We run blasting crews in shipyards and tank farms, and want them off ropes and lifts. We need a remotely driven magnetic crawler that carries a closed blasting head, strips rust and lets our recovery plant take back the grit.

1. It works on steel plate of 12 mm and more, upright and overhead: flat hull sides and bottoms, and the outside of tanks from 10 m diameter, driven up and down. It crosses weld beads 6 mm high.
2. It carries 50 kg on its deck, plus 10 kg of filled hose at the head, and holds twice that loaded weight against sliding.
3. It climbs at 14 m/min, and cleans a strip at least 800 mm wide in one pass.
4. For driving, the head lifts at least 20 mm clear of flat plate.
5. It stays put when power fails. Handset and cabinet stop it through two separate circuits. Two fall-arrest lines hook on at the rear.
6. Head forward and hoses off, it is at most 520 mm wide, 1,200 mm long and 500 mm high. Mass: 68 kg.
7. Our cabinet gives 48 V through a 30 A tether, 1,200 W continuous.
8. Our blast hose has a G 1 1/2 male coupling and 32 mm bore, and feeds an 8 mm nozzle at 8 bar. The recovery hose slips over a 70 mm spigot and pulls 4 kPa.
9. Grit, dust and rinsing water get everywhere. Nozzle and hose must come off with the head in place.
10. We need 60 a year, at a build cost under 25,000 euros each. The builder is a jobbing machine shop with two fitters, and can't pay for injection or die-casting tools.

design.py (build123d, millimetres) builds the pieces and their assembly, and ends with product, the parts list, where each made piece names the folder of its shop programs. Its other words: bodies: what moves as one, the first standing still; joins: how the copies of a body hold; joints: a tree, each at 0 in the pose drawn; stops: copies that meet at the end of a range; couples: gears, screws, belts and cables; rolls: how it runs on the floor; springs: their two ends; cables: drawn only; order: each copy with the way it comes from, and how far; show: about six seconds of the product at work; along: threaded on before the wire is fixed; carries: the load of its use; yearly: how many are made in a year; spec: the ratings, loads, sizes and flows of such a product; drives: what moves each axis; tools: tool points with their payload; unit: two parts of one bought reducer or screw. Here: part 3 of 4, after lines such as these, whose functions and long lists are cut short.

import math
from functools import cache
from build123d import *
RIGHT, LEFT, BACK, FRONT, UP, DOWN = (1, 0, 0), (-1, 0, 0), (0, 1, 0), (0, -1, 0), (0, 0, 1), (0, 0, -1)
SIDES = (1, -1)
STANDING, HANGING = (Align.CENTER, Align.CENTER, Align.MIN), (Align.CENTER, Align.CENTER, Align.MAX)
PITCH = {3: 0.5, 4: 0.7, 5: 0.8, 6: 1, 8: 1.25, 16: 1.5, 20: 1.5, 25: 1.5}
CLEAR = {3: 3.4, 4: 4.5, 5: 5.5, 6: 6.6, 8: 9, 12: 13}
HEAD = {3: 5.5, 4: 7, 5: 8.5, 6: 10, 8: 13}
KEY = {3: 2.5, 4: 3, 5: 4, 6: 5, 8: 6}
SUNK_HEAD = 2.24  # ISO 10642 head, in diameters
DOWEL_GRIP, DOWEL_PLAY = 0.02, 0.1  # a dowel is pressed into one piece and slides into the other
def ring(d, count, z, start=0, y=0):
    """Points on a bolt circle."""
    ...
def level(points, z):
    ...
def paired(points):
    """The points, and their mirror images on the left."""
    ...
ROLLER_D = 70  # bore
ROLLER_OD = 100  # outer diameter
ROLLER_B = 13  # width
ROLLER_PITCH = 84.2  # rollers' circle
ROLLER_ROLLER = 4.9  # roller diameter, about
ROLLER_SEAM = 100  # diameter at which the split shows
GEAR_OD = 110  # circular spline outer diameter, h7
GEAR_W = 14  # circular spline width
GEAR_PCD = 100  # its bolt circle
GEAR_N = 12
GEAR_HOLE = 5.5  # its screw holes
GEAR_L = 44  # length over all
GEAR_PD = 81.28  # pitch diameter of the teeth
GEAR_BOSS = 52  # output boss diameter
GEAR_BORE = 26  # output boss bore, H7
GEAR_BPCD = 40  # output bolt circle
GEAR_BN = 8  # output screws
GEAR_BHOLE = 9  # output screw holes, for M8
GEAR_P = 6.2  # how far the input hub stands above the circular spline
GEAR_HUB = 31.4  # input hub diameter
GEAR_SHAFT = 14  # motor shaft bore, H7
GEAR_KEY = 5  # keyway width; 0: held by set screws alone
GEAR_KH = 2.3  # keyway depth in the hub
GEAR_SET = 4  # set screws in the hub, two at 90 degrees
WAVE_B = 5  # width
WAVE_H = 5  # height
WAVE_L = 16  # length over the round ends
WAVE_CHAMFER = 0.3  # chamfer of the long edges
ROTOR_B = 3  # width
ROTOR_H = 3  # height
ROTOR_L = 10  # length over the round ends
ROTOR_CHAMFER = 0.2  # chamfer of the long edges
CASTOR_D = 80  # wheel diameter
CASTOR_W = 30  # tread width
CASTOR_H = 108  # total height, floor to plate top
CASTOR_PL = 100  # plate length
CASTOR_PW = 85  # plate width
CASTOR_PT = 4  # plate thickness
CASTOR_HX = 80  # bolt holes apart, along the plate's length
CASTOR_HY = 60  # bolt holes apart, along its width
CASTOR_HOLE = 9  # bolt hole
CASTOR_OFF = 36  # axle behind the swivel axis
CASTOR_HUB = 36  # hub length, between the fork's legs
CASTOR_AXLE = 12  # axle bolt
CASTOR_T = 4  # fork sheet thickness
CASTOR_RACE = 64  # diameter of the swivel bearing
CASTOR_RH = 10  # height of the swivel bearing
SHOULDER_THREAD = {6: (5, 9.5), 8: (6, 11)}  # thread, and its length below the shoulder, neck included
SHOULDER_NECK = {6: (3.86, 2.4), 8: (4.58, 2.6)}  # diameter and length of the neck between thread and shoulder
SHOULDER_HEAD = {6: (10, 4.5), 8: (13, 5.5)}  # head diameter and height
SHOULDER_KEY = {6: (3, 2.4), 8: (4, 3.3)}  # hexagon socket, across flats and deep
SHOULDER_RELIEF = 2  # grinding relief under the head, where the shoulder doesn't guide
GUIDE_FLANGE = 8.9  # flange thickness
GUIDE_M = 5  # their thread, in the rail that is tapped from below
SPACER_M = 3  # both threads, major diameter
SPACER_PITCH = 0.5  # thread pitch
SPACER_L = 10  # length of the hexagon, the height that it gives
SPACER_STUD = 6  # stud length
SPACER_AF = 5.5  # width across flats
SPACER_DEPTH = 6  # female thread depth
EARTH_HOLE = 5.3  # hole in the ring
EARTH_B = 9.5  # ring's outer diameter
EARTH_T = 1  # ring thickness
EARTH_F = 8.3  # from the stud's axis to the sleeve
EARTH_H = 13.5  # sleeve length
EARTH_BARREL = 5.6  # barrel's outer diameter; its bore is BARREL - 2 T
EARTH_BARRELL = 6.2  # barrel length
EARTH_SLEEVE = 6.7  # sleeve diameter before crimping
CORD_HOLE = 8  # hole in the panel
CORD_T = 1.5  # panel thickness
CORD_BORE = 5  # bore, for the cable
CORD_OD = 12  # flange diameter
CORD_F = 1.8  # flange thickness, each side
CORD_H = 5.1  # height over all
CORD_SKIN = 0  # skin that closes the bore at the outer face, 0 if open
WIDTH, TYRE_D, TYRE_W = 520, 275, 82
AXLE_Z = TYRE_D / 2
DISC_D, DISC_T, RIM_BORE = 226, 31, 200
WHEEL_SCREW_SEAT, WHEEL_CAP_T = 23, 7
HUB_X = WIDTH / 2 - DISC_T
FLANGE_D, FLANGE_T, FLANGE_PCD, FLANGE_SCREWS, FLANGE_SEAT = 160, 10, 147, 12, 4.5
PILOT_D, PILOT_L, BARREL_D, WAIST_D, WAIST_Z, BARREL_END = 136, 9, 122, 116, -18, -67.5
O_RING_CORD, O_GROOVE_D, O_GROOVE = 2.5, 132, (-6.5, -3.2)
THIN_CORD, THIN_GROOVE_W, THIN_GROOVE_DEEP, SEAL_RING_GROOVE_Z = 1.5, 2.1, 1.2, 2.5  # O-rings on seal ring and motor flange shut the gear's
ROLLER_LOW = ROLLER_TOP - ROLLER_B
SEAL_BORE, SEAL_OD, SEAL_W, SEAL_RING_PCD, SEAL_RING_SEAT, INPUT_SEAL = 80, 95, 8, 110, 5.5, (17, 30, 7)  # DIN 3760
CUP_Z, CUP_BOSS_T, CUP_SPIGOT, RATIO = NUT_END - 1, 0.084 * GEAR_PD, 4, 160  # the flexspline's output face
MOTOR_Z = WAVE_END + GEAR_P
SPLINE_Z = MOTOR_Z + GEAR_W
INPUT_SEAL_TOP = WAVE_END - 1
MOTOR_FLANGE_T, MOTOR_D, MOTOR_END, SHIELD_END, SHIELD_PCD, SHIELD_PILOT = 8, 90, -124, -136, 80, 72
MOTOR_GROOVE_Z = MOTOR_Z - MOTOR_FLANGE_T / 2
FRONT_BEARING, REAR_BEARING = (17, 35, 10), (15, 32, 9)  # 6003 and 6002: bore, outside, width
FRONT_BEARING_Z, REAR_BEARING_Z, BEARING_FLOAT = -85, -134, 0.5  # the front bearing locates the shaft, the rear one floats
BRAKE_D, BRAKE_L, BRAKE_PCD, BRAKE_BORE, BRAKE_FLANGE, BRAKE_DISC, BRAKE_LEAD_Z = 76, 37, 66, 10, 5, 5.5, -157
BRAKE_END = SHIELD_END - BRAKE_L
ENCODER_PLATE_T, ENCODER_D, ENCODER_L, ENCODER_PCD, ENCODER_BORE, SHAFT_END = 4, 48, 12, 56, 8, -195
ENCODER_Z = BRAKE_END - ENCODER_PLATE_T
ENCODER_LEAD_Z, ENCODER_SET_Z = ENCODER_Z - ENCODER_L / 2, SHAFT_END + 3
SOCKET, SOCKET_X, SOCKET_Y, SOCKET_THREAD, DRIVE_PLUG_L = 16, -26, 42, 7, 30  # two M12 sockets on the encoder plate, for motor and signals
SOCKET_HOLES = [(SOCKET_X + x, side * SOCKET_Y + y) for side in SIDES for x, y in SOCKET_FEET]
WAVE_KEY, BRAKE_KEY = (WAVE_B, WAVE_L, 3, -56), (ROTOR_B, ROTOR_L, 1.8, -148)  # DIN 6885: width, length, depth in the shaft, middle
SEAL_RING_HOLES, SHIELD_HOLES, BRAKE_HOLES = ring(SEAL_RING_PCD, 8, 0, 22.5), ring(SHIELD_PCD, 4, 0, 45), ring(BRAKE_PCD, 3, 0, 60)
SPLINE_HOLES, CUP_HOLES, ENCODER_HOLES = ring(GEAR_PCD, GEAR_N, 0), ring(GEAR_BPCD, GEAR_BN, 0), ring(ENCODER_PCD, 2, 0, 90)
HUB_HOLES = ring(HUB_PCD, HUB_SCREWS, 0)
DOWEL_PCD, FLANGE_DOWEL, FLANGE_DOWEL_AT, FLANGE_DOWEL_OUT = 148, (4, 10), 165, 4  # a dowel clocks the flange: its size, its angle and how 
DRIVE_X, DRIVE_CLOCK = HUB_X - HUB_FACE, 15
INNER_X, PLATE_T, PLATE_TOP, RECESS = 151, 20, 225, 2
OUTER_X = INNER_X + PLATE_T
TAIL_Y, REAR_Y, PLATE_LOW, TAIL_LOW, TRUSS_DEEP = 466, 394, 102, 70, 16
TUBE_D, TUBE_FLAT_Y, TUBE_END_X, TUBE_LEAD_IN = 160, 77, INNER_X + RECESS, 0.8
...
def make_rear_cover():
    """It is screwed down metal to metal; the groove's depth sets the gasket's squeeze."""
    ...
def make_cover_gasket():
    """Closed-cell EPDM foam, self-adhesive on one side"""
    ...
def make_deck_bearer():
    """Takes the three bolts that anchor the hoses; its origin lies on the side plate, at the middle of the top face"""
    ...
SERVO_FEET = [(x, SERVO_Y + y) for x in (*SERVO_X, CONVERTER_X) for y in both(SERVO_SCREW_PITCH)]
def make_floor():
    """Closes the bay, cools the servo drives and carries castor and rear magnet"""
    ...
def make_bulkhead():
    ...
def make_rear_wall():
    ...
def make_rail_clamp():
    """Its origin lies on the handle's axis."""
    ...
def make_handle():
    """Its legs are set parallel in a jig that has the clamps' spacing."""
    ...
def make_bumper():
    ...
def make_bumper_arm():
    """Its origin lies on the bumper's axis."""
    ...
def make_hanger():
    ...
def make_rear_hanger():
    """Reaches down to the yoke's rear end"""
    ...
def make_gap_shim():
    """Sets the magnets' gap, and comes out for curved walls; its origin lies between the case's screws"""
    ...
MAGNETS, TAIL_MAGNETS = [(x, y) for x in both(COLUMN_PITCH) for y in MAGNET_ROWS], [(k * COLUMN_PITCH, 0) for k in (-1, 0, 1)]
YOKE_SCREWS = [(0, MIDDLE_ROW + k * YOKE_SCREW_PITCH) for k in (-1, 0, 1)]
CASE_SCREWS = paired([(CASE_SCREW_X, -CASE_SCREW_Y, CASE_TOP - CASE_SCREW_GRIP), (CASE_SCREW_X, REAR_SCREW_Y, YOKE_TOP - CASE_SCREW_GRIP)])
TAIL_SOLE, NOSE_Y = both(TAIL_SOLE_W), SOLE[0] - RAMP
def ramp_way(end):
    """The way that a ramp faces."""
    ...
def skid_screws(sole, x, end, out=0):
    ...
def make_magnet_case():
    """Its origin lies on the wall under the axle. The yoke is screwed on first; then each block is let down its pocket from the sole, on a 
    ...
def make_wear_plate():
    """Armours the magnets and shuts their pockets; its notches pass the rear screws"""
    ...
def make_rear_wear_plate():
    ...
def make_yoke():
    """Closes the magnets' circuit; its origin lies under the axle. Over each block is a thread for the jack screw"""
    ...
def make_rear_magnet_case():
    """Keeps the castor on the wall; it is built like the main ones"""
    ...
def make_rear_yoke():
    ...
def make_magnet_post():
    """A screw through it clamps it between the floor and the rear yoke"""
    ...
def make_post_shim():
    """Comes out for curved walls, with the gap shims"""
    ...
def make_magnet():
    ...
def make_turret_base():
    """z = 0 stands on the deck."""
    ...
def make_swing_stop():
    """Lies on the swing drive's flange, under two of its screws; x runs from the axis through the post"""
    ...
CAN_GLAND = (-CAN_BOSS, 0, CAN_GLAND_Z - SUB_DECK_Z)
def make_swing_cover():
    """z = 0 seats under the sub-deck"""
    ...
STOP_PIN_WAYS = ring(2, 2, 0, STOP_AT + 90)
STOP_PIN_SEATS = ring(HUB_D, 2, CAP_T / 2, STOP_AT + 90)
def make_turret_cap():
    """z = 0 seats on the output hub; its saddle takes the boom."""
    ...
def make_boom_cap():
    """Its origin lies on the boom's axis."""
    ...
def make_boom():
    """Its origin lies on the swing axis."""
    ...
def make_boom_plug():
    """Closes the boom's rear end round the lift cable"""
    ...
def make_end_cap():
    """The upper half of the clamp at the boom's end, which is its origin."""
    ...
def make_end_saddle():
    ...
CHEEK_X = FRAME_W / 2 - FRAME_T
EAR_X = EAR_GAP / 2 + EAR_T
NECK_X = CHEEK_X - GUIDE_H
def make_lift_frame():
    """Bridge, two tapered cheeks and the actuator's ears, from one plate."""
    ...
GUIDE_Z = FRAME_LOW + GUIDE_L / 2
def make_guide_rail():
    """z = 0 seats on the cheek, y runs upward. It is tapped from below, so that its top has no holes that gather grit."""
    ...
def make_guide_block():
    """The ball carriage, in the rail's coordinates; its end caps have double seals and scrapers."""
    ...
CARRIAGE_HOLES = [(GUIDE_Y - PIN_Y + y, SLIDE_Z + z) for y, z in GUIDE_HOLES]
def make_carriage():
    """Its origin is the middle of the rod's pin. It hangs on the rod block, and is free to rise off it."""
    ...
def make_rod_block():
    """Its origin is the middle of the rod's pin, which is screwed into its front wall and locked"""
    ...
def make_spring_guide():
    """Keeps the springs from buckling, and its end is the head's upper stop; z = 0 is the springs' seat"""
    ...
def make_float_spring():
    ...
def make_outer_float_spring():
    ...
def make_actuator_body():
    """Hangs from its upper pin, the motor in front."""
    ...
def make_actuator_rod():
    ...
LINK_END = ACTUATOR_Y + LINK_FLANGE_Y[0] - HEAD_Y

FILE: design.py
@cache
def make_head_link():
    """Its origin lies on the head's axis; its left side is the clamp's fixed jaw."""
    with BuildPart() as link:
        extrude(outline(Plane.XY, [(-LINK_W / 2, LINK_FRONT), (JAW_X, LINK_FRONT), (JAW_X, JAW_END), (LINK_W / 2, JAW_END), (LINK_W / 2, LINK_END), (-LINK_W / 2, LINK_END)]), LINK_H / 2, both=True)
        chamfer(link.edges().group_by(Axis.Y)[0].sort_by(Axis.Z)[-1], 1.5)
        bore([(0, 0, LINK_H / 2)], UP, NECK_D, LINK_H)
        wide, ends, deep = LINK_POCKET
        extrude(outline(Plane.XY.offset(-LINK_H / 2), deck_corners([(wide / 2, y, 8.5) for y in ends])), deep, mode=Mode.SUBTRACT)
        tap([(JAW_X, y, z) for y, z in JAW_SCREWS], RIGHT, 5, 16)
        tap([(x, LINK_END, z) for x, z in LINK_SCREWS], BACK, 6, 14)
        bore([(x, LINK_END, z) for x, z in LINK_DOWELS], BACK, 6 + DOWEL_PLAY, 9)
    return link.part


@cache
def make_head_cap():
    (out, front, rear), (thin, step), (left, right, high, deep) = HEAD_CAP_BOSS, HEAD_CAP_EAR, HEAD_CAP_PANEL
    ear, end = LINK_W / 2, JAW_END - 0.5
    with BuildPart() as cap:
        extrude(outline(Plane.XY, [(HEAD_CAP_X, LINK_FRONT), (thin, LINK_FRONT), (thin, step), (ear, step), (ear, front), (out, front), (out, rear), (ear, rear), (ear, end), (HEAD_CAP_X, end)]), LINK_H / 2, both=True)
        chamfer(cap.edges().group_by(Axis.Y)[0].sort_by(Axis.Z)[-1], 1.5)
        extrude(outline(Plane.XZ.offset(-front), [(x, z, 3.5) for x, z in ((left, -high / 2), (right, -high / 2), (right, high / 2), (left, high / 2))]), -deep, mode=Mode.SUBTRACT)
        bore([(0, 0, LINK_H / 2)], UP, NECK_D, LINK_H)
        counterbore([(ear, y, z) for y, z in JAW_SCREWS], RIGHT, 5, ear - HEAD_CAP_X, ear - HEAD_CAP_SEAT)
        tap([(out, (front + rear) / 2, -4)], RIGHT, 6, 10)  # for a hose stay
    return cap.part


PORT = Plane((0, 0, PORT_Z), x_dir=BACK, z_dir=(math.cos(math.radians(PORT_RISE)), 0, math.sin(math.radians(PORT_RISE))))
BELL_ROOM = [(BELL_D / 2 - BELL_WALL, CONE_Z[0] - 3), (THROAT_D / 2 - BELL_WALL, CONE_Z[1] - 5)]


def port(d, length, mode=Mode.ADD):
    with Locations(PORT.location):
        Cylinder(d / 2, length, align=STANDING, mode=mode)


def blend_port(bell):
    """Rounds the root of the port."""
    fillet(bell.edges().filter_by(GeomType.BSPLINE).filter_by(lambda edge: edge.center().X > 0), PORT_BLEND)


@cache
def make_bell():
    """Its origin lies on the wall."""
    r, (neck_low, neck_top), (relief, relief_l), seat = BELL_D / 2, NECK_SPAN, HOSE_RELIEF, NOZZLE_SEAT_D / 2
    with BuildPart() as bell:
        revolve(section([(0, BELL_LOW), (r, BELL_LOW, 1), (r, BARB_TOP), (SKIRT_SEAT_D / 2, BARB_TOP), (SKIRT_SEAT_D / 2, SKIRT_Z[2]), (r, SKIRT_Z[2]), (r, CONE_Z[0]), (THROAT_D / 2, CONE_Z[1]),
                         (THROAT_D / 2, neck_low), (NECK_D / 2, neck_low), (NECK_D / 2, neck_top), (COLLAR_D / 2, neck_top), (COLLAR_D / 2, BELL_TOP), (0, BELL_TOP)]), Axis.Z)
        port(PORT_D, PORT_L)
        blend_port(bell)
        block(both(COLLAR_LUG[0]), (-COLLAR_LUG[1], 0), (neck_top, BELL_TOP))
        revolve(section([(0, BELL_LOW), (SHOE_SEAT_D / 2, BELL_LOW), (SHOE_SEAT_D / 2, LINER_LOW), (r - BELL_WALL, LINER_LOW), *BELL_ROOM, (NOZZLE_PASS / 2, BELL_ROOM[1][1]), (NOZZLE_PASS / 2, NOZZLE_SEAT), (seat, NOZZLE_SEAT), (seat, HOSE_END - relief_l),
                         (relief / 2, HOSE_END - relief_l), (relief / 2, HOSE_END), (HOSE_D / 2, HOSE_END), (HOSE_D / 2, BELL_TOP - 0.5), (HOSE_D / 2 + 0.5, BELL_TOP), (0, BELL_TOP)]), Axis.Z, mode=Mode.SUBTRACT)
        port(PORT_BORE, PORT_L, Mode.SUBTRACT)
        bore([(0, THROAT_D / 2, NOZZLE_SET_Z)], BACK, 5, THROAT_D / 2)
    return bell.part


def liner_skins():
    """The liner's outside and inside, each from the shoe to the nozzle's hole; both draw toward the cone."""
    (r, knee), (top_r, top) = ((r - LINER_PLAY, z - LINER_PLAY) for r, z in BELL_ROOM)
    narrow, hole, wall = r - (knee - LINER_LOW) * math.tan(math.radians(LINER_DRAFT)), NOZZLE_PASS / 2 - 1, LINER_WALL
    return [(r, LINER_LOW), (narrow, knee), (top_r, top), (hole, top)], [(r - wall, LINER_LOW), (narrow - wall, knee - wall / 2), (top_r - wall / 2, top - wall), (hole, top - wall)]


@cache
def make_liner():
    """Takes the rebounding grit from the shoe up to the nozzle; the port's liner passes through its side and keeps it from turning"""
    outside, inside = liner_skins()
    with BuildPart() as liner:
        revolve(section(outside + inside[::-1]), Axis.Z)
        port(PORT_BORE, PORT_L, Mode.SUBTRACT)
    return liner.part


@cache
def make_port_liner():
    """Along the port's axis, y upward; its inner end is mitred to end flush with the liner"""
    d = PORT_BORE - LINER_PLAY
    with BuildPart() as liner:
        disc(d, 0, PORT_L)
        disc(d - 2 * PORT_LINER_WALL, 0, PORT_L, Mode.SUBTRACT)
        split(bisect_by=Plane.XY.offset(PORT_LINER_START).rotated((PORT_LINER_MITRE, 0, 0)))
    return liner.part


AIR_WAYS = ring(2, AIR_HOLES, 0)


@cache
def make_wear_shoe():
    """Its flange bears on the bell's rim, and its ramp rides over welds; it is renewed when 2 are worn off"""
    r, inner, spigot, (liner, _) = SHOE_D / 2, SHOE_BORE / 2, (SHOE_SEAT_D - SHOE_PLAY) / 2, liner_skins()[1][0]
    land = r - SHOE_RAMP / math.tan(math.radians(SHOE_RAMP_ANGLE))
    with BuildPart() as shoe:
        revolve(section([(inner, SHOE_SOLE, 1), (land, SHOE_SOLE), (r, SHOE_SOLE + SHOE_RAMP), (r, SHOE_FLANGE_Z), (SKIRT_SEAT_D / 2, SHOE_FLANGE_Z, 0.5), (SKIRT_SEAT_D / 2, BELL_LOW), (spigot, BELL_LOW),
                         (spigot, LINER_LOW - SHOE_PLAY / 2, 0.5), (liner, LINER_LOW - SHOE_PLAY / 2), (inner, SHOE_SOLE + SHOE_RAMP)]), Axis.Z)
        for point, way in zip(ring(SHOE_D, AIR_HOLES, AIR_HOLE_Z), AIR_WAYS):
            bore([point], way, AIR_HOLE_D, r - inner)
    return shoe.part


def skirt_section():
    """It is stretched over the shoe's flange and the barb on the bell's rim, and its inner lip keeps shoe and liner in."""
    (low, knee, top), r, lip, grip = SKIRT_Z, SKIRT_D / 2, (SHOE_D + SHOE_PLAY) / 2, (SKIRT_SEAT_D - SKIRT_STRETCH) / 2
    return [(r, low), (r - 0.3, knee), (BELL_D / 2 + 0.5, top), (grip, top), (grip, SHOE_FLANGE_Z), (lip, SHOE_FLANGE_Z),
            (lip, SHOE_FLANGE_Z - SKIRT_LIP), (r - SKIRT_WALL - 0.3, SHOE_FLANGE_Z - 5), (r - SKIRT_WALL, low)]

@cache
def make_skirt():
    with BuildPart() as skirt:
        revolve(section(skirt_section()), Axis.Z)
    return skirt.part


@cache
def make_hose_gasket():
    """Stays in the thread's relief when the hose is off"""
    with BuildPart() as gasket:
        disc(HOSE_RELIEF[0] + 1.6, 0, HOSE_GASKET_T)
        disc(32, 0, HOSE_GASKET_T, Mode.SUBTRACT)
    return gasket.part


@cache
def make_nozzle():
    """Long venturi with a boron carbide insert; it comes out upward through the thread"""
    with BuildPart() as nozzle:
        revolve(section([(16, NOZZLE_TOP), (NOZZLE_D / 2, NOZZLE_TOP, 0.5), (NOZZLE_D / 2, NOZZLE_SEAT, 1), (NOZZLE_PASS / 2 - 1, NOZZLE_SEAT), (13, NOZZLE_TIP, 1.5), (6.5, NOZZLE_TIP),
                         (4, NOZZLE_TOP - 75), (4, NOZZLE_TOP - 65)]), Axis.Z)
    return nozzle.part


# ---------------------------------------------------------------- Electrics

@cache
def make_bay_unit(plugs):
    """Servo drive or converter: it stands on its cooling face, and has all its plugs on top, under the rear cover."""
    with BuildPart() as unit:
        Box(*SERVO_SIZE, align=STANDING)
        chamfer(unit.edges().filter_by(Axis.Y).group_by(Axis.Z)[-1], 2)
        with Locations(*[(*PLUG_AT[name], SERVO_SIZE[2]) for name in plugs]):
            Box(PLUG, PLUG, PLUG, align=STANDING)
        bore([(0, y, 0) for y in both(SERVO_SCREW_PITCH)], DOWN, 4, 8)
    return unit.part


def make_servo_drive():
    return make_bay_unit(("motor", "signal", "bus", "control"))


def make_converter():
    return make_bay_unit(("input", "control"))


@cache
def make_wall_unit(deep):
    """Contactor, resistor, fuse holder or fuse block: a case on a flange that seats on y = 0."""
    with BuildPart() as unit:
        block(both(UNIT_SCREW_PITCH + 10), (0, 3), both(24))
        block(both(UNIT_SCREW_PITCH - 12), (0, deep), both(36))
        bore([(x, 0, 0) for x in both(UNIT_SCREW_PITCH)], FRONT, CLEAR[4], 3)
    return unit.part


@cache
def make_control_board():
    with BuildPart() as board:
        with BuildSketch():
            RectangleRounded(*BOARD_SIZE[:2], BOARD_CORNER)
        extrude(amount=BOARD_SIZE[2])
        bore(level(BOARD_HOLES, BOARD_SIZE[2]), UP, 3.2, BOARD_SIZE[2])
    return board.part


def hexagon(across, low, high):
    with BuildSketch(Plane.XY.offset(low)) as shape:
        RegularPolygon(across / 2, 6, major_radius=False)
    extrude(shape.sketch, high - low)


@cache
def make_gland():
    """Its two halves close round cables that have their plugs on, and its cap nut squeezes the insert."""
    r, dome = GLAND_M / 2, GLAND_AF / 2 - 1
    with BuildPart() as gland:
        revolve(section([(0, -GLAND_THREAD), (r, -GLAND_THREAD, 0.5), (r, 10), (dome, 10), (dome, GLAND_L, 3), (0, GLAND_L)]), Axis.Z)
        hexagon(GLAND_AF, 0, 6)
        hexagon(GLAND_AF, 10, 20)
        for d, y in zip(DRIVE_CABLES, both(CABLE_APART)):
            bore([(0, y, GLAND_L)], UP, d + 0.4, GLAND_L + GLAND_THREAD)
    return gland.part


@cache
def make_tether_socket():
    with BuildPart() as socket:
        revolve(section([(0, -WALL_T - 4), (12.5, -WALL_T - 4, 1), (12.5, 0), (15, 0), (15, 24, 1), (12, 24), (12, 10), (0, 10)]), Axis.Z)
        hexagon(32, 0, 5)
    return socket.part


@cache
def make_lift_socket():
    with BuildPart() as socket:
        disc(16, -11, 0)
        block(both(26), both(26), (0, 3))
        disc(16, 3, 12)
        disc(12, 5, 12, Mode.SUBTRACT)
    return socket.part


@cache
def make_lift_plug():
    with BuildPart() as plug:
        revolve(section([(0, 5.5), (6, 5.5), (6, 12), (9, 12, 1), (9, 22, 1), (7, 22), (7, 32), (4.5, 40), (0, 40)]), Axis.Z)
    return plug.part


# ---------------------------------------------------------------- Catalogue units

@cache
def make_roller_outer_ring():
    p, h, c = ROLLER_PITCH / 2, ROLLER_ROLLER * 0.707, ROLLER_B / 2
    with BuildPart() as ring:
        with BuildSketch(Plane.XZ):
            with BuildLine():  # the V is the rollers' track
                Polyline((p + 0.25, 0), (ROLLER_OD / 2, 0), (ROLLER_OD / 2, ROLLER_B), (p + 0.25, ROLLER_B), (p + 0.25, c + h), (p + 0.25 + h, c), (p + 0.25, c - h), close=True)
            make_face()
        revolve(axis=Axis.Z)
        chamfer(ring.edges().filter_by(GeomType.CIRCLE).group_by(SortBy.RADIUS)[-1], ROLLER_B * 0.05)
        with BuildSketch(Plane.XZ):
            with Locations((ROLLER_SEAM / 2, c)):
                Rectangle(0.8, ROLLER_B * 0.04)
        revolve(axis=Axis.Z, mode=Mode.SUBTRACT)
    return ring.part


@cache
def make_roller_inner_ring():
    p, h, c = ROLLER_PITCH / 2, ROLLER_ROLLER * 0.707, ROLLER_B / 2
    with BuildPart() as ring:
        with BuildSketch(Plane.XZ):
            with BuildLine():
                Polyline((ROLLER_D / 2, 0), (p - 0.25, 0), (p - 0.25, c - h), (p, c - h), (p + h, c), (p, c + h), (p - 0.25, c + h), (p - 0.25, ROLLER_B), (ROLLER_D / 2, ROLLER_B), close=True)
            make_face()
        revolve(axis=Axis.Z)
        chamfer(ring.edges().filter_by(GeomType.CIRCLE).group_by(SortBy.RADIUS)[0], ROLLER_B * 0.05)
        with BuildSketch(Plane.XZ):
            with Locations((ROLLER_SEAM / 2, c)):
                Rectangle(0.8, ROLLER_B * 0.04)
        revolve(axis=Axis.Z, mode=Mode.SUBTRACT)
    return ring.part


@cache
def make_gear_circular_spline():
    with BuildPart() as ring:
        Cylinder(GEAR_OD / 2, GEAR_W, align=(Align.CENTER, Align.CENTER, Align.MIN))
        chamfer(ring.edges().filter_by(GeomType.CIRCLE), 0.01 * GEAR_OD)
        Hole(0.501 * GEAR_PD)
        with PolarLocations(GEAR_PCD / 2, GEAR_N):
            Hole(GEAR_HOLE / 2)
    return ring.part


@cache
def make_gear_flexspline():
    r, t = 0.4965 * GEAR_PD, 0.012 * GEAR_PD  # outside radius and wall of the cup
    low, b = GEAR_P + GEAR_W - GEAR_L, GEAR_BOSS / 2
    with BuildPart() as cup:
        with BuildSketch(Plane.XZ):
            with BuildLine():
                Polyline((0, low), (b, low), (b, low + t / 2), (r - 4 * t, low + t / 2), (r - t / 2, low + 4 * t), (r - t / 2, -t), (r, 0), (r, GEAR_W),
                         (r - 1.5 * t, GEAR_W), (r - 1.5 * t, -t), (r - 1.5 * t, low + 4.5 * t), (r - 4.5 * t, low + 1.5 * t), (b, low + 1.5 * t), (b, low + 7 * t), (0, low + 7 * t), close=True)
            make_face()
        revolve(axis=Axis.Z)
        Hole(GEAR_BORE / 2)
        with PolarLocations(GEAR_BPCD / 2, GEAR_BN):
            Hole(GEAR_BHOLE / 2)
    return cup.part


@cache
def make_gear_wave_generator():
    ball, mid = 0.07 * GEAR_PD, 0.41 * GEAR_PD
    up = (Align.CENTER, Align.CENTER, Align.MAX)
    with BuildPart() as plug:
        with Locations((0, 0, GEAR_W - 0.3)):
            Cylinder(0.475 * GEAR_PD, GEAR_W - 0.3, align=up)
        with BuildSketch(Plane.XY.offset(GEAR_W)):  # gap between the races, where the balls show
            Circle(mid + 0.4 * ball)
            Circle(mid - 0.4 * ball, mode=Mode.SUBTRACT)
        extrude(amount=-GEAR_W / 2, mode=Mode.SUBTRACT)
        with Locations((0, 0, GEAR_W / 2)):
            with PolarLocations(mid, 23):
                Sphere(ball / 2)
        with Locations((0, 0, GEAR_W + GEAR_P)):
            Cylinder(GEAR_HUB / 2, GEAR_W + GEAR_P, align=up)
            Hole(GEAR_SHAFT / 2)
            if GEAR_KEY:
                with Locations((0, GEAR_SHAFT / 4 + GEAR_KH / 2, 0)):
                    Box(GEAR_KEY, GEAR_SHAFT / 2 + GEAR_KH, 3 * (GEAR_W + GEAR_P), mode=Mode.SUBTRACT)
        with Locations(Location((0, -GEAR_HUB / 4, GEAR_W + GEAR_P / 2), (90, 0, 0)), Location((GEAR_HUB / 4, 0, GEAR_W + GEAR_P / 2), (0, 90, 0))):
            Cylinder(GEAR_SET / 2, GEAR_HUB / 2, mode=Mode.SUBTRACT)
    return plug.part


@cache
def make_wave_key():
    with BuildPart() as key:
        with BuildSketch():
            SlotOverall(WAVE_L, WAVE_B)
        extrude(amount=WAVE_H)
        chamfer(key.faces().sort_by(Axis.Z)[0].edges() + key.faces().sort_by(Axis.Z)[-1].edges(), WAVE_CHAMFER)
    return key.part


@cache
def make_rotor_key():
    with BuildPart() as key:
        with BuildSketch():
            SlotOverall(ROTOR_L, ROTOR_B)
        extrude(amount=ROTOR_H)
        chamfer(key.faces().sort_by(Axis.Z)[0].edges() + key.faces().sort_by(Axis.Z)[-1].edges(), ROTOR_CHAMFER)
    return key.part


@cache
def make_castor_plate():
    with BuildPart() as plate:
        with Locations((0, 0, -CASTOR_PT / 2)):
            Box(CASTOR_PL, CASTOR_PW, CASTOR_PT)
        fillet(plate.edges().filter_by(Axis.Z), 2.5 * CASTOR_PT)
        with GridLocations(CASTOR_HX, CASTOR_HY, 2, 2):
            Hole(CASTOR_HOLE / 2)
        with Locations((0, 0, -CASTOR_PT)):  # upper ball race
            Cone(0.36 * CASTOR_RACE, 0.46 * CASTOR_RACE, 0.45 * CASTOR_RH, rotation=(180, 0, 0), align=(Align.CENTER, Align.CENTER, Align.MIN))
        floor = CASTOR_PT + CASTOR_RH + CASTOR_T
        with Locations((0, 0, -floor / 2 - 0.2)):  # king pin, riveted under the fork
            Cylinder(CASTOR_AXLE / 2 + 1, floor + 0.4 - CASTOR_PT)
        with Locations((0, 0, -floor - 0.2)):
            Cone(0.8 * CASTOR_AXLE + 1, 0.6 * CASTOR_AXLE, 0.3 * CASTOR_AXLE, rotation=(180, 0, 0), align=(Align.CENTER, Align.CENTER, Align.MIN))
        Cylinder(0.8 * CASTOR_AXLE, CASTOR_PT, mode=Mode.SUBTRACT)  # the pin's head lies sunk in the plate
    return plate.part


@cache
def make_castor_fork():
    top, axle = -CASTOR_PT - CASTOR_RH, CASTOR_D / 2 - CASTOR_H
    with BuildPart() as fork:
        with BuildSketch(Plane.YZ):  # bent sheet: a crown and two legs
            with Locations((0, top - CASTOR_H)):
                RectangleRounded(CASTOR_HUB + 2 * CASTOR_T, 2 * CASTOR_H, 2.5 * CASTOR_T)
                RectangleRounded(CASTOR_HUB, 2 * CASTOR_H - 2 * CASTOR_T, 1.5 * CASTOR_T, mode=Mode.SUBTRACT)
        extrude(amount=2 * CASTOR_D, both=True)
        with BuildSketch(Plane.XZ):  # outline from the side
            with Locations((-CASTOR_OFF, axle)):
                Circle(1.3 * CASTOR_AXLE)
            with Locations((0, top - CASTOR_RH / 2)):
                Rectangle(CASTOR_RACE, CASTOR_RH)
            make_hull()
        extrude(amount=CASTOR_D, both=True, mode=Mode.INTERSECT)
        with Locations((0, 0, top)):  # lower ball race
            Cone(CASTOR_RACE / 2, 0.46 * CASTOR_RACE, 0.5 * CASTOR_RH, align=(Align.CENTER, Align.CENTER, Align.MIN))
        with Locations((0, 0, top)):
            Cylinder(CASTOR_AXLE / 2 + 1.1, 3 * CASTOR_RH, mode=Mode.SUBTRACT)
        with Locations(Location((-CASTOR_OFF, 0, axle), (90, 0, 0))):
            Cylinder(CASTOR_AXLE / 2, CASTOR_HUB + 2 * CASTOR_T + 1.6 * CASTOR_AXLE)
        for side in (-1, 1):  # bolt head and nut
            with BuildSketch(Plane((-CASTOR_OFF, side * (CASTOR_HUB / 2 + CASTOR_T), axle), (1, 0, 0), (0, side, 0))):
                RegularPolygon(0.8 * CASTOR_AXLE, 6, major_radius=False)
            extrude(amount=0.65 * CASTOR_AXLE)
    return fork.part


@cache
def make_castor_wheel():
    with BuildPart() as wheel:
        with Locations(Location((-CASTOR_OFF, 0, CASTOR_D / 2 - CASTOR_H), (90, 0, 0))):
            Cylinder(CASTOR_D / 2, CASTOR_W)
        fillet(wheel.edges().filter_by(GeomType.CIRCLE), 0.16 * CASTOR_W)
        for side in (-1, 1):
            with Locations(Location((-CASTOR_OFF, side * CASTOR_W / 2, CASTOR_D / 2 - CASTOR_H), (90, 0, 0))):
                Cylinder(0.38 * CASTOR_D, 0.06 * CASTOR_W, mode=Mode.SUBTRACT)  # the rim lies in from the tread
                Cylinder(0.33 * CASTOR_D, 0.6 * CASTOR_W, mode=Mode.SUBTRACT)
        with Locations(Location((-CASTOR_OFF, 0, CASTOR_D / 2 - CASTOR_H), (90, 0, 0))):
            Cylinder(0.9 * CASTOR_AXLE + 2, CASTOR_HUB - 0.4)
            Cylinder(CASTOR_AXLE / 2 + 0.1, 2 * CASTOR_HUB, mode=Mode.SUBTRACT)
    return wheel.part


@cache
def make_shoulder_screw(d, length):
    """z = 0 is the shoulder's end."""
    (m, thread_l), (neck, neck_l), (head, high), (key, deep) = (sizes[d] for sizes in (SHOULDER_THREAD, SHOULDER_NECK, SHOULDER_HEAD, SHOULDER_KEY))
    relief, ground = 0.47 * d, length - SHOULDER_RELIEF
    with BuildPart() as screw:
        revolve(section([(0, -thread_l), (m / 2, -thread_l, 0.6 * PITCH[m]), (m / 2, -neck_l), (neck / 2, -neck_l), (neck / 2, 0), (d / 2, 0, 0.03 * d), (d / 2, ground), (relief, ground), (relief, length),
                         (head / 2, length), (head / 2, length + high, 0.04 * head), (0, length + high)]), Axis.Z)
        socket(key, length + high, deep)
    return screw.part


@cache
def make_spacer_standoff():
    up, down = (Align.CENTER, Align.CENTER, Align.MIN), (Align.CENTER, Align.CENTER, Align.MAX)
    with BuildPart() as standoff:
        Cylinder(0.59 * SPACER_AF, SPACER_L, align=up)
        chamfer(standoff.edges().filter_by(GeomType.CIRCLE), 0.08 * SPACER_AF)  # turned ends, which cut the hexagon's corners
        with BuildSketch():
            RegularPolygon(SPACER_AF / 2, 6, major_radius=False, rotation=30)
        extrude(amount=SPACER_L, mode=Mode.INTERSECT)
        with Locations((0, 0, SPACER_L)):
            Cylinder(SPACER_M / 2, SPACER_DEPTH, align=down, mode=Mode.SUBTRACT)  # female thread, at its major diameter
        Cylinder(SPACER_M / 2 - 0.65 * SPACER_PITCH, 1.5 * SPACER_PITCH, align=down)  # undercut
        with Locations((0, 0, -1.5 * SPACER_PITCH)):
            Cylinder(SPACER_M / 2, SPACER_STUD - 1.5 * SPACER_PITCH, align=down)  # stud
        chamfer(standoff.edges().group_by(Axis.Z)[0], 0.6 * SPACER_PITCH)
    return standoff.part


@cache
def make_earth_terminal():
    with BuildPart() as terminal:
        with BuildSketch():
            Circle(EARTH_B / 2)
            with Locations((EARTH_F / 2 - 0.1, 0)):
                Rectangle(EARTH_F - 0.2, 0.85 * EARTH_BARREL)  # the neck, which runs into the barrel
            Circle(EARTH_HOLE / 2, mode=Mode.SUBTRACT)
        extrude(amount=EARTH_T)
        with BuildSketch(Plane.YZ.offset(EARTH_F - 0.8)):
            with Locations((0, EARTH_BARREL / 2)):
                Circle(EARTH_BARREL / 2)
                Circle(EARTH_BARREL / 2 - EARTH_T, mode=Mode.SUBTRACT)
        extrude(amount=EARTH_BARRELL)
    return terminal.part


@cache
def make_earth_sleeve():
    with BuildPart() as sleeve:
        with BuildSketch(Plane.YZ.offset(EARTH_F)):
            with Locations((0, EARTH_BARREL / 2)):
                Circle(EARTH_SLEEVE / 2)
                Circle(EARTH_BARREL / 2 + 0.03, mode=Mode.SUBTRACT)
        extrude(amount=EARTH_H)
        fillet(sleeve.edges().filter_by(GeomType.CIRCLE).group_by(Axis.X)[-1].sort_by(SortBy.RADIUS)[-1], 0.2)
    return sleeve.part


@cache
def make_cord_grommet():
    with BuildPart() as grommet:
        with Locations((0, 0, CORD_F / 2), (0, 0, -CORD_T - CORD_F / 2)):
            Cylinder(CORD_OD / 2, CORD_F)
        fillet(grommet.edges(), 0.4 * CORD_F)
        with Locations((0, 0, -CORD_T / 2)):
            Cylinder(CORD_HOLE / 2, CORD_T)  # the groove that the panel sits in
        with Locations((0, 0, CORD_F - CORD_SKIN)):
            Cylinder(CORD_BORE / 2, CORD_H - CORD_SKIN, align=(Align.CENTER, Align.CENTER, Align.MAX), mode=Mode.SUBTRACT)
        rims = grommet.edges().filter_by(GeomType.CIRCLE).filter_by(lambda e: abs(e.radius - CORD_BORE / 2) < 0.01).sort_by(Axis.Z)
        fillet(rims[:1] if CORD_SKIN else rims, 0.2 * CORD_F)
    return grommet.part


# ---------------------------------------------------------------- Standard fasteners

@cache
def make_screw(m, length):
    """ISO 4762"""
    with BuildPart() as screw:
        revolve(section([(0, -length), (m / 2, -length, m / 10), (m / 2, 0), (HEAD[m] / 2, 0), (HEAD[m] / 2, m, m / 12), (0, m)]), Axis.Z)
        socket(KEY[m], m, 0.55 * m)
    return screw.part


def socket(across, top, deep):
    with BuildSketch(Plane.XY.offset(top)) as shape:
        RegularPolygon(across / 2, 6, major_radius=False)
    extrude(shape.sketch, -deep, mode=Mode.SUBTRACT)


@cache
def make_sunk_screw(m, length):
    """ISO 10642"""
    with BuildPart() as screw:
        revolve(section([(0, -length), (m / 2, -length, m / 10), (m / 2, (1 - SUNK_HEAD) * m / 2), (SUNK_HEAD * m / 2, 0), (0, 0)]), Axis.Z)
        socket(KEY[m - 1], 0, 0.4 * m)
    return screw.part


@cache
def make_button_screw(m, length):
    """ISO 7380"""
    with BuildPart() as screw:
        revolve(section([(0, -length), (m / 2, -length, m / 10), (m / 2, 0), (0.95 * m, 0), (0.95 * m, 0.08 * m), (0.86 * m, 0.22 * m), (0.38 * m, 0.55 * m), (0, 0.55 * m)]), Axis.Z)
        socket(KEY[m - 1], 0.55 * m, 0.4 * m)
    return screw.part


@cache
def make_set_screw(m, length):
    """ISO 4026"""
    with BuildPart() as screw:
        revolve(section([(0, -length), (m / 2, -length, m / 8), (m / 2, 0), (0, 0)]), Axis.Z)
        socket(m / 2, 0, 0.5 * m)
    return screw.part


@cache
def make_pin(d, low, high):
    with BuildPart() as pin:
        revolve(section([(0, low), (d / 2, low, d / 10), (d / 2, high, d / 10), (0, high)]), Axis.Z)
    return pin.part


@cache
def make_nut(m, across, high):
    with BuildPart() as nut:
        hexagon(across, 0, high)
        disc(m, 0, high, Mode.SUBTRACT)
    return nut.part


@cache
def make_washer(inside, outside, thick):
    with BuildPart() as washer:
        disc(outside, 0, thick)
        disc(inside, 0, thick, Mode.SUBTRACT)
    return washer.part


@cache
def make_lock_nut():
    """ISO 7040 M12"""
    with BuildPart() as nut:
        hexagon(18, 0, 10.8)
        revolve(section([(0, 10.8), (8.5, 10.8), (7.2, 14.4), (0, 14.4)]), Axis.Z)
        disc(12, 0, 14.4, Mode.SUBTRACT)
    return nut.part


@cache
def make_eye_bolt():
    """A swivel eye M12, which turns into the line's pull: 7.4 kN in any direction, and four times that to break."""
    with BuildPart() as eye:
        revolve(section([(0, -EYE_SHANK), (6, -EYE_SHANK, 1), (6, 0), (16, 0), (16, 4), (12, 13), (0, 13)]), Axis.Z)
        with Locations((0, 0, 28)):
            Torus(20.5, 5.5, rotation=(90, 0, 0))
    return eye.part


# ---------------------------------------------------------------- Where the copies stand

def at(x, y, z, turn=0):
    return Location((x, y, z), (0, 0, turn))


def on_axle(side, x, clock=0):
    """A place on the wheels' axis whose z looks outward."""
    return Location(Plane((side * x, 0, AXLE_Z), x_dir=(0, math.cos(math.radians(clock)), math.sin(math.radians(clock))), z_dir=(side, 0, 0)))


def within(places, inner):
    return [place * each for place in places for each in inner]


def on_sides(points, way=1):
    """Screws along x on the right, then on the left; way 1 puts their heads outward."""
    return [seat for side in SIDES for seat in seats([(side * x, y, z) for x, y, z in points], (side * way, 0, 0))]


DRIVES = [*(on_axle(side, DRIVE_X, side * DRIVE_CLOCK) for side in SIDES), at(0, SWING_Y, SWING_Z, 180)]  # right, left, swing
OUTPUTS = [*(on_axle(side, DRIVE_X) for side in SIDES), at(0, SWING_Y, SWING_Z)]
WHEELS, SLEEVES = [on_axle(side, HUB_X) for side in SIDES], [on_axle(side, OUTER_X - RECESS) for side in SIDES]
CLAMPS = [at(side * RAIL_X, y, RAIL_Z, 90 - 90 * side) for side in SIDES for y in CLAMP_Y]
ARMS = [at(side * ARM_X, BUMPER_Y, BUMPER_Z) for side in SIDES]
MODULES = [at(side * MODULE_X, 0, 0) for side in SIDES]
TAIL, CASTOR, ROOT, END = at(0, TAIL_MAGNET_Y, -TAIL_DROP), at(0, CASTOR_Y, FLOOR_Z, -90), at(0, SWING_Y, BOOM_Z), at(0, BOOM_END, BOOM_Z)
CARRIAGE, LINK, BELL, CAN = at(0, ACTUATOR_Y, LINK_Z), at(0, HEAD_Y, LINK_Z), at(0, HEAD_Y, 0), at(0, SWING_Y, SUB_DECK_Z)
ACTUATOR, LIFT_SOCKET = at(0, ACTUATOR_Y, BOOM_Z + PIN_Z), at(*LIFT_SOCKET_AT, COVER_TOP)
FUSE = Location(Plane((FUSE_X, WALL_Y, FUSE_Z), x_dir=UP, z_dir=RIGHT))
EARTH = Location(Plane((EARTH_X, WALL_Y, EARTH_Z), x_dir=DOWN, z_dir=FRONT))
SHIM_BOLTS = paired([(MODULE_X - SHIM_BOLT_X, -SHIM_BOLT_Y)])
SKIDS = [(place, SOLE, SKID_SCREW_X) for place in MODULES] + [(TAIL, TAIL_SOLE, TAIL_SKID_SCREW_X)]
SOCKETS = [[place * at(SOCKET_X, side * SOCKET_Y, ENCODER_Z) for place in DRIVES] for side in SIDES]  # for the motors, for the signals
SOCKET_MOUTH = seats([(SOCKET / 2, 0, -SOCKET / 2)], RIGHT)[0]
EYES = seats(paired([(EYE_X, WALL_Y, EYE_Z)]), FRONT)
SPRING = CARRIAGE * at(*SPRING_AT, ARM_TOP)
STOP_HOLES = [(turn - 180) // (360 // FLANGE_SCREWS) % FLANGE_SCREWS for turn in STOP_SCREWS]
REDUCER_SEAT = Location(Plane((0, 0, SPLINE_Z), x_dir=BACK, z_dir=DOWN))
FLANGE_HOLES = seats(ring(FLANGE_PCD, FLANGE_SCREWS, FLANGE_SEAT), UP)


def gland_seat(point, way, across):
    """A gland's place: its z looks along way, and its motor cable lies toward across."""
    return Location(Plane(point, x_dir=Vector(way).cross(Vector(across)), z_dir=way))


DRIVE_GLANDS = [*(gland_seat((x, y, AXLE_Z + z), TUBE_GLAND_WAY, LEFT) for x, y, z in TUBE_GLANDS), CAN * gland_seat(CAN_GLAND, LEFT, FRONT)]
BAY_GLANDS = [gland_seat((x, BULKHEAD_Y, GLAND_Z), FRONT, LEFT) for x in GLAND_X]


def keyway(d, key):
    return Location(Plane((d / 2 - key[2], 0, key[3]), x_dir=UP, z_dir=RIGHT))


def upright(x, y, z, side):
    """A place whose z looks to that side and whose y looks up."""
    return Location(Plane((x, y, z), x_dir=(0, side, 0), z_dir=(side, 0, 0)))


if __name__ == "__main__":
    assembly = Compound(children=[
        at(0, 0, AXLE_Z) * make_drive_tube(),  # Drive tube-1
        at(INNER_X, 0, 0) * make_right_side_plate(),  # Right side plate-1
        at(-INNER_X, 0, 0) * make_left_side_plate(),  # Left side plate-1
        *[place * make_axle_sleeve() for place in SLEEVES],  # Axle sleeve
        *[place * make_pin(AXLE_DOWEL[0], 0, AXLE_DOWEL[1]) for place in on_sides([(TUBE_END_X - AXLE_DOWEL_OUT, y, AXLE_Z + z) for y, z, _ in AXLE_DOWELS])],  # Axle dowel
        *[place * make_screw(4, 60) for place in within(SLEEVES, seats(level(SLEEVE_HOLES, SLEEVE_L - SLEEVE_SCREW_SUNK), UP))],  # Sleeve screw
        *[place * make_pin(FLANGE_DOWEL[0], 0, FLANGE_DOWEL[1]) for place in within(DRIVES, seats(ring(DOWEL_PCD, 1, FLANGE_DOWEL_OUT, FLANGE_DOWEL_AT), DOWN))],  # Flange dowel
        at(0, 0, FLOOR_Z) * make_floor(),  # Floor-1
        at(0, BULKHEAD_Y, FLOOR_TOP) * make_bulkhead(),  # Bulkhead-1
        at(0, WALL_Y, FLOOR_TOP) * make_rear_wall(),  # Rear wall-1
        *[place * make_screw(5, 25) for place in on_sides([(OUTER_X - BAY_SCREW_SUNK, y, z) for y, z in BAY_SCREWS])],  # Bay screw
        *[place * make_screw(5, 20) for place in seats(level(WALL_FEET, FLOOR_Z), DOWN)],  # Wall screw
        at(INNER_X, BEARER_Y, SUB_DECK_Z) * make_deck_bearer(),  # Deck bearer-1
        *[place * make_screw(6, 45) for place in seats([(INNER_X - BEARER_W, BEARER_Y + y, SUB_DECK_Z - BEARER_T / 2) for y in both(BEARER_SCREW_PITCH)], LEFT)],  # Bearer screw
        at(0, 0, SUB_DECK_Z) * make_sub_deck(),  # Sub-deck-1
        *[at(x, y, PLATE_TOP - WALL_HEAD_SUNK) * make_screw(5, 16) for x, y in WALL_HEADS],  # Sub-deck screw
        at(0, 0, PLATE_TOP) * make_deck(),  # Deck-1
        *[place * make_screw(6, 12) for place in seats(paired([(EDGE_X, y, DECK_TOP) for y in DECK_SCREW_Y]), UP)],  # Deck screw
        *[place * make_screw(6, 25) for place in seats(level(NOSE_HOLES, DECK_TOP), UP)],  # Nose screw
        *[at(x, y, DECK_TOP) * make_washer(8.4, 16, 1.6) for x, y in BEARER_HOLES],  # Deck washer
        *[place * make_screw(8, 30) for place in seats(level(BEARER_HOLES, DECK_TOP + 1.6), UP)],  # Deck bolt
        at(0, 0, PLATE_TOP + (GASKET_GROOVE[1] - GASKET_T) / 2) * make_cover_gasket(),  # Cover gasket-1
        at(0, 0, PLATE_TOP) * make_rear_cover(),  # Rear cover-1
        *[place * make_screw(6, 12) for place in seats(paired([(EDGE_X, y, COVER_TOP) for y in COVER_SCREW_Y]), UP)],  # Cover screw
        *[place * make_rail_clamp() for place in CLAMPS],  # Rail clamp
        *[place * make_screw(6, 25) for place in on_sides([(INNER_X + CLAMP_SCREW_SUNK, y, RAIL_Z + z) for y in CLAMP_Y for z in CLAMP_SCREW_Z], -1)],  # Clamp screw
        *[place * make_screw(6, 25) for place in within(CLAMPS, seats([(PINCH_AT, 0, PINCH_SEAT)], UP))],  # Pinch screw
        at(0, RAIL_START, RAIL_Z) * make_handle(),  # Handle-1
        *[place * make_bumper_arm() for place in ARMS],  # Bumper arm
        *[place * make_screw(6, 25) for place in seats(paired([(ARM_X + x, ARM_SCREW_SEAT, ARM_SCREW_Z) for x in both(ARM_SCREW_PITCH)]), FRONT)],  # Arm screw
        at(0, BUMPER_Y - EYE_PLAY / 2, BUMPER_Z) * make_bumper(),  # Bumper-1
        *[place * make_set_screw(5, 8) for place in within(ARMS, seats([(0, ARM_SET_SEAT - EYE_PLAY / 2, 0)], BACK))],  # Bumper set screw
        *[place * make_eye_bolt() for place in seats(paired([(EYE_X, REAR_Y, EYE_Z)]), BACK)],  # Safety eye
        *[place * make_washer(13, 24, 2.5) for place in EYES],  # Eye washer
        *[place * at(0, 0, 2.5) * make_lock_nut() for place in EYES],  # Eye nut

        *[place * make_gear_housing() for place in DRIVES],  # Gear housing
        *[place * at(0, 0, sum(O_GROOVE) / 2) * make_o_ring(O_GROOVE_D) for place in DRIVES],  # Housing O-ring
        *[place * at(0, 0, ROLLER_LOW) * make_roller_outer_ring() for place in DRIVES],  # Roller bearing outer ring
        *[place * at(0, 0, ROLLER_LOW) * make_roller_inner_ring() for place in OUTPUTS],  # Roller bearing inner ring
        *[place * make_seal_ring() for place in DRIVES],  # Seal ring
        *[place * at(0, 0, SEAL_RING_GROOVE_Z) * make_o_ring(BARREL_D - 2 * THIN_CORD, THIN_CORD) for place in DRIVES],  # Seal ring O-ring
        *[place * at(0, 0, FLANGE_T - SEAL_W) * make_lip_seal(SEAL_BORE, SEAL_OD, SEAL_W) for place in DRIVES],  # Lip seal
        *[place * make_screw(4, 16) for place in within(DRIVES, seats(level(SEAL_RING_HOLES, SEAL_RING_SEAT), UP))],  # Seal ring screw

        *[place * make_output_hub() for place in OUTPUTS],  # Output hub
        *[place * make_wear_sleeve() for place in OUTPUTS],  # Wear sleeve
        *[place * make_bearing_nut() for place in OUTPUTS],  # Bearing nut
        *[place * REDUCER_SEAT * make_gear_flexspline() for place in OUTPUTS],  # Flexspline
        *[place * make_screw(8, 20) for place in within(OUTPUTS, seats(level(CUP_HOLES, CUP_Z - CUP_BOSS_T), DOWN))],  # Flexspline screw
        *[place * REDUCER_SEAT * make_gear_circular_spline() for place in DRIVES],  # Circular spline
        *[place * REDUCER_SEAT * make_gear_wave_generator() for place in DRIVES],  # Wave generator
        *[place * keyway(GEAR_SHAFT, WAVE_KEY) * make_wave_key() for place in DRIVES],  # Wave key
        *[place * at(0, 0, SPLINE_Z) * make_washer(5.5, 18, 2) for place in DRIVES],  # Wave washer plate
        *[place * at(0, 0, SPLINE_Z + 2) * make_screw(5, 10) for place in DRIVES],  # Wave screw
        *[place * make_motor_housing() for place in DRIVES],  # Motor housing
        *[place * at(0, 0, MOTOR_GROOVE_Z) * make_o_ring(GEAR_OD - 2 * THIN_CORD, THIN_CORD) for place in DRIVES],  # Motor O-ring
        *[place * make_lip_seal(*INPUT_SEAL) for place in within(DRIVES, seats([(0, 0, INPUT_SEAL_TOP)], DOWN))],  # Input seal
        *[place * make_screw(5, 35) for place in within(DRIVES, seats(level(SPLINE_HOLES, MOTOR_Z - MOTOR_FLANGE_T), DOWN))],  # Motor screw
        *[place * at(0, 0, FRONT_BEARING_Z) * make_ball_ring(FRONT_BEARING, True) for place in DRIVES],  # Front bearing outer ring
        *[place * at(0, 0, FRONT_BEARING_Z) * make_ball_ring(FRONT_BEARING, False) for place in DRIVES],  # Front bearing inner ring
        *[place * at(0, 0, REAR_BEARING_Z) * make_ball_ring(REAR_BEARING, True) for place in DRIVES],  # Rear bearing outer ring
        *[place * at(0, 0, REAR_BEARING_Z) * make_ball_ring(REAR_BEARING, False) for place in DRIVES],  # Rear bearing inner ring
        *[place * make_stator() for place in DRIVES],  # Stator
        *[place * make_rotor() for place in DRIVES],  # Rotor
        *[place * make_rotor_shaft() for place in DRIVES],  # Rotor shaft
        *[place * make_end_shield() for place in DRIVES],  # End shield
        *[place * make_screw(4, 16) for place in within(DRIVES, seats(level(SHIELD_HOLES, SHIELD_END + 4.5), DOWN))],  # Shield screw
        *[place * keyway(BRAKE_BORE, BRAKE_KEY) * make_rotor_key() for place in DRIVES],  # Brake key
        *[place * make_brake_body() for place in DRIVES],  # Brake body
        *[place * make_brake_rotor() for place in DRIVES],  # Brake rotor
        *[place * at(0, 0, ENCODER_Z) * make_encoder_plate() for place in DRIVES],  # Encoder plate
        *[place * make_screw(4, 50) for place in within(DRIVES, seats(level(BRAKE_HOLES, ENCODER_Z), DOWN))],  # Brake screw
        *[place * make_encoder_body() for place in DRIVES],  # Encoder body
        *[place * make_encoder_hub() for place in DRIVES],  # Encoder hub
        *[place * make_screw(3, 5) for place in within(DRIVES, seats(level(ENCODER_HOLES, ENCODER_Z - 2), DOWN))],  # Encoder screw
        *[place * make_set_screw(3, 4) for place in within(DRIVES, seats([(-3.99 - ENCODER_BORE / 2, 0, ENCODER_SET_Z)], LEFT))],  # Encoder set screw
        *[place * make_drive_socket() for place in SOCKETS[0]],  # Motor socket
        *[place * make_drive_socket() for place in SOCKETS[1]],  # Signal socket
        *[place * make_screw(3, 8) for place in within(DRIVES, seats(level(SOCKET_HOLES, BRAKE_END), UP))],  # Socket screw
        *[place * SOCKET_MOUTH * make_drive_plug() for place in SOCKETS[0]],  # Motor plug
        *[place * SOCKET_MOUTH * make_drive_plug() for place in SOCKETS[1]],  # Signal plug
        *[place * make_screw(5, 70) for place in within(DRIVES[:2], FLANGE_HOLES)],  # Axle screw

        *[place * make_wheel() for place in WHEELS],  # Wheel
        *[place * at(0, 0, DISC_T - TYRE_W / 2) * make_tyre() for place in WHEELS],  # Tyre
        *[place * make_screw(4, 35) for place in within(WHEELS, seats(level(HUB_HOLES, WHEEL_SCREW_SEAT), UP))],  # Wheel screw
        CASTOR * make_castor_plate(),  # Castor plate-1
        CASTOR * make_castor_fork(),  # Castor fork-1
        CASTOR * make_castor_wheel(),  # Castor wheel-1
        *[place * make_screw(8, 12) for place in seats(level(CASTOR_HOLES, FLOOR_Z - CASTOR_PT), DOWN)],  # Castor screw

        *[place * at(0, -TUBE_FLAT_Y, HANGER_Z) * make_hanger() for place in MODULES],  # Hanger
        *[place * at(0, TUBE_FLAT_Y, REAR_HANGER_Z, 180) * make_rear_hanger() for place in MODULES],  # Rear hanger
        *[place * make_sunk_screw(6, 20) for way in (FRONT, BACK) for place in within(MODULES, seats([(x, way[1] * (TUBE_FLAT_Y + HANGER_LEG), HANGER_SCREW_Z) for x in HANGER_SCREW_X], way))],  # Hanger screw
        *[place * at(0, y, z) * make_gap_shim() for y, z in ((-CASE_SCREW_Y, CASE_TOP), (REAR_SCREW_Y, YOKE_TOP)) for place in MODULES],  # Gap shim
        *[at(x, y, LEDGE_TOP) * make_button_screw(5, 25) for x, y in SHIM_BOLTS],  # Shim bolt
        *[at(x, y, CASE_TOP - 4.7) * make_nut(5, 8, 4.7) for x, y in SHIM_BOLTS],  # Shim nut
        *[place * make_magnet_case() for place in MODULES],  # Magnet case
        *[place * make_magnet() for place in within(MODULES, [at(x, y, MAGNET_Z) for x, y in MAGNETS])],  # Magnet
        *[place * at(0, 0, YOKE_Z) * make_yoke() for place in MODULES],  # Yoke
        *[place * make_screw(4, 20) for place in within(MODULES, [at(x, y, YOKE_TOP) for x, y in YOKE_SCREWS])],  # Yoke screw
        *[place * make_wear_plate() for place in MODULES],  # Wear plate
        *[place * make_screw(6, 25) for place in within(MODULES, seats(CASE_SCREWS, DOWN))],  # Case screw
        TAIL * make_rear_magnet_case(),  # Rear magnet case-1
        *[TAIL * at(x, y, MAGNET_Z) * make_magnet() for x, y in TAIL_MAGNETS],  # Magnet
        TAIL * at(0, 0, YOKE_Z) * make_rear_yoke(),  # Rear yoke-1
        *[TAIL * at(x, y, YOKE_TOP) * make_screw(5, 20) for x, y in TAIL_SCREWS],  # Rear yoke screw
        TAIL * make_rear_wear_plate(),  # Rear wear plate-1
        *[place * seat * make_button_screw(4, 8) for place, sole, x in SKIDS for end in SIDES for seat in seats(skid_screws(sole, x, end, SKID_T), ramp_way(end))],  # Wear plate screw
        *[place * make_set_screw(6, 10) for place in within(MODULES, seats(level(MAGNETS, YOKE_TOP), UP)) + within([TAIL], seats(level(TAIL_MAGNETS, YOKE_TOP), UP))],  # Yoke plug
        *[TAIL * at(x, y, YOKE_TOP) * make_magnet_post() for x, y in POSTS],  # Magnet post
        *[TAIL * at(x, y, YOKE_TOP + POST_L) * make_post_shim() for x, y in POSTS],  # Post shim
        *[TAIL * place * make_screw(8, 90) for place in seats(level(POSTS, YOKE_Z), DOWN)],  # Post screw

        at(0, SWING_Y, DECK_TOP) * make_turret_base(),  # Turret base-1
        *[at(0, SWING_Y, z + sum(span) / 2) * make_o_ring(TURRET_GROOVE_D) for z, span in ((DECK_TOP, TURRET_GROOVE), (SUB_DECK_Z, CAN_GROOVE))],  # Turret O-ring
        *[at(x, SWING_Y + y, DECK_TOP + TURRET_FOOT_T) * make_screw(6, 16) for x, y, _ in TURRET_HOLES],  # Turret screw
        *[DRIVES[2] * place * make_screw(5, 16) for k, place in enumerate(FLANGE_HOLES) if k not in STOP_HOLES],  # Swing screw
        at(0, SWING_Y, SWING_Z, STOP_AT) * make_swing_stop(),  # Swing stop-1
        *[DRIVES[2] * FLANGE_HOLES[k] * at(0, 0, FLANGE_T + STOP_FOOT_T - FLANGE_SEAT) * make_screw(5, 30) for k in STOP_HOLES],  # Stop screw
        CAN * make_swing_cover(),  # Swing cover-1
        *[CAN * place * make_screw(4, 12) for place in seats(level(CAN_HOLES, -CAN_FLANGE_T), DOWN)],  # Swing cover screw
        at(0, SWING_Y, CAP_Z) * make_turret_cap(),  # Turret cap-1
        *[at(0, SWING_Y, CAP_Z) * seats([seat], way)[0] * at(0, 0, STOP_PIN_OUT - STOP_PIN[1]) * make_pin(STOP_PIN[0], 0, STOP_PIN[1]) for seat, way in zip(STOP_PIN_SEATS, STOP_PIN_WAYS)],  # Stop pin
        *[at(x, SWING_Y + y, CAP_Z + CAP_SCREW_SEAT) * make_screw(4, 20) for x, y, _ in HUB_HOLES],  # Turret cap screw
        ROOT * make_boom(),  # Boom-1
        ROOT * seats([(0, BLOCK_L / 2, 0)], BACK)[0] * make_boom_plug(),  # Boom plug-1
        ROOT * make_boom_cap(),  # Boom cap-1
        ROOT * at(0, DOWEL_Y, BOOM_D / 2 - BOOM_WALL - 3) * make_pin(6, 0, 16),  # Dowel-1
        END * make_end_cap(),  # End cap-1
        END * make_end_saddle(),  # End saddle-1
        *[place * at(x, y, BLOCK_SCREW_SEAT) * make_screw(8, 40) for place, holes in ((ROOT, BLOCK_HOLES), (END, END_HOLES)) for x, y in holes],  # Boom screw
        END * make_lift_frame(),  # Lift frame-1
        END * seats([(CABLE_HOLE[0], -CORD_T, CABLE_HOLE[1])], FRONT)[0] * make_cord_grommet(),  # Grommet-1
        *[END * place * make_screw(6, 16) for place in seats([(x, -FRAME_SCREW_SEAT, z) for x, z in FRAME_SCREWS + TONGUE_SCREWS], FRONT)],  # Frame screw
        *[END * upright(side * CHEEK_X, GUIDE_Y, GUIDE_Z, -side) * make_guide_rail() for side in SIDES],  # Guide rail
        *[END * place * make_sunk_screw(GUIDE_M, 16) for place in on_sides([(FRAME_W / 2, GUIDE_Y, z) for z in GUIDE_SCREW_Z])],  # Guide screw
        ACTUATOR * make_actuator_body(),  # Actuator body-1
        ACTUATOR * make_actuator_rod(),  # Actuator rod-1
        ACTUATOR * seats([(EAR_X - PIVOT[1], 0, 0)], RIGHT)[0] * make_shoulder_screw(*PIVOT),  # Actuator pin-1
        CARRIAGE * make_rod_block(),  # Rod block-1
        CARRIAGE * seats([(0, ROD_PIN_SEAT, 0)], BACK)[0] * make_shoulder_screw(*PIVOT),  # Rod pin-1
        CARRIAGE * make_carriage(),  # Carriage-1
        *[CARRIAGE * upright(side * CHEEK_X, GUIDE_Y - PIN_Y, SLIDE_Z, -side) * make_guide_block() for side in SIDES],  # Guide block
        *[CARRIAGE * place * make_screw(4, 16) for place in on_sides([(NECK_X + GUIDE_FLANGE, y, z) for y, z in CARRIAGE_HOLES])],  # Block screw
        SPRING * make_spring_guide(),  # Spring guide-1
        SPRING * seats([(0, 0, SPRING_L)], DOWN)[0] * make_shoulder_screw(*STOP_BOLT),  # Stop bolt-1
        SPRING * make_float_spring(),  # Float spring-1
        SPRING * make_outer_float_spring(),  # Outer float spring-1
        *[CARRIAGE * place * make_pin(6, 0, 16) for place in seats([(x, LINK_FLANGE_Y[0] + 8, z) for x, z in LINK_DOWELS], FRONT)],  # Dowel
        END * at(0, END_DOWEL_Y, BOOM_WALL + 3 - BOOM_D / 2 - 16) * make_pin(6, 0, 16),  # Dowel-4
        LINK * make_head_link(),  # Head link-1
        *[CARRIAGE * place * make_screw(6, 70) for place in seats([(x, NECK_END, z) for x, z in LINK_SCREWS], BACK)],  # Link screw
        LINK * make_head_cap(),  # Head cap-1
        *[LINK * place * make_screw(5, 40) for place in seats([(HEAD_CAP_SEAT, y, z) for y, z in JAW_SCREWS], RIGHT)],  # Head screw
        BELL * make_bell(),  # Bell-1
        BELL * make_liner(),  # Liner-1
        BELL * PORT.location * make_port_liner(),  # Port liner-1
        BELL * make_wear_shoe(),  # Wear shoe-1
        BELL * make_skirt(),  # Skirt-1
        BELL * make_nozzle(),  # Nozzle-1
        BELL * seats([(0, NOZZLE_D / 2 + 10, NOZZLE_SET_Z)], BACK)[0] * make_set_screw(5, 10),  # Nozzle set screw-1
        BELL * at(0, 0, NOZZLE_TOP) * make_hose_gasket(),  # Hose gasket-1

        *[at(x, SERVO_Y, FLOOR_TOP) * make_servo_drive() for x in SERVO_X],  # Servo drive
        at(CONVERTER_X, SERVO_Y, FLOOR_TOP) * make_converter(),  # Converter-1
        *[place * make_screw(4, 16) for place in seats(level(SERVO_FEET, FLOOR_Z), DOWN)],  # Servo screw
        at(CONTACTOR_X, BULKHEAD_Y + BULKHEAD_T, UNIT_Z) * make_wall_unit(CONTACTOR_L),  # Contactor-1
        at(RESISTOR_X, BULKHEAD_Y + BULKHEAD_T, UNIT_Z) * make_wall_unit(RESISTOR_L),  # Braking resistor-1
        FUSE * make_wall_unit(FUSE_L),  # Main fuse-1
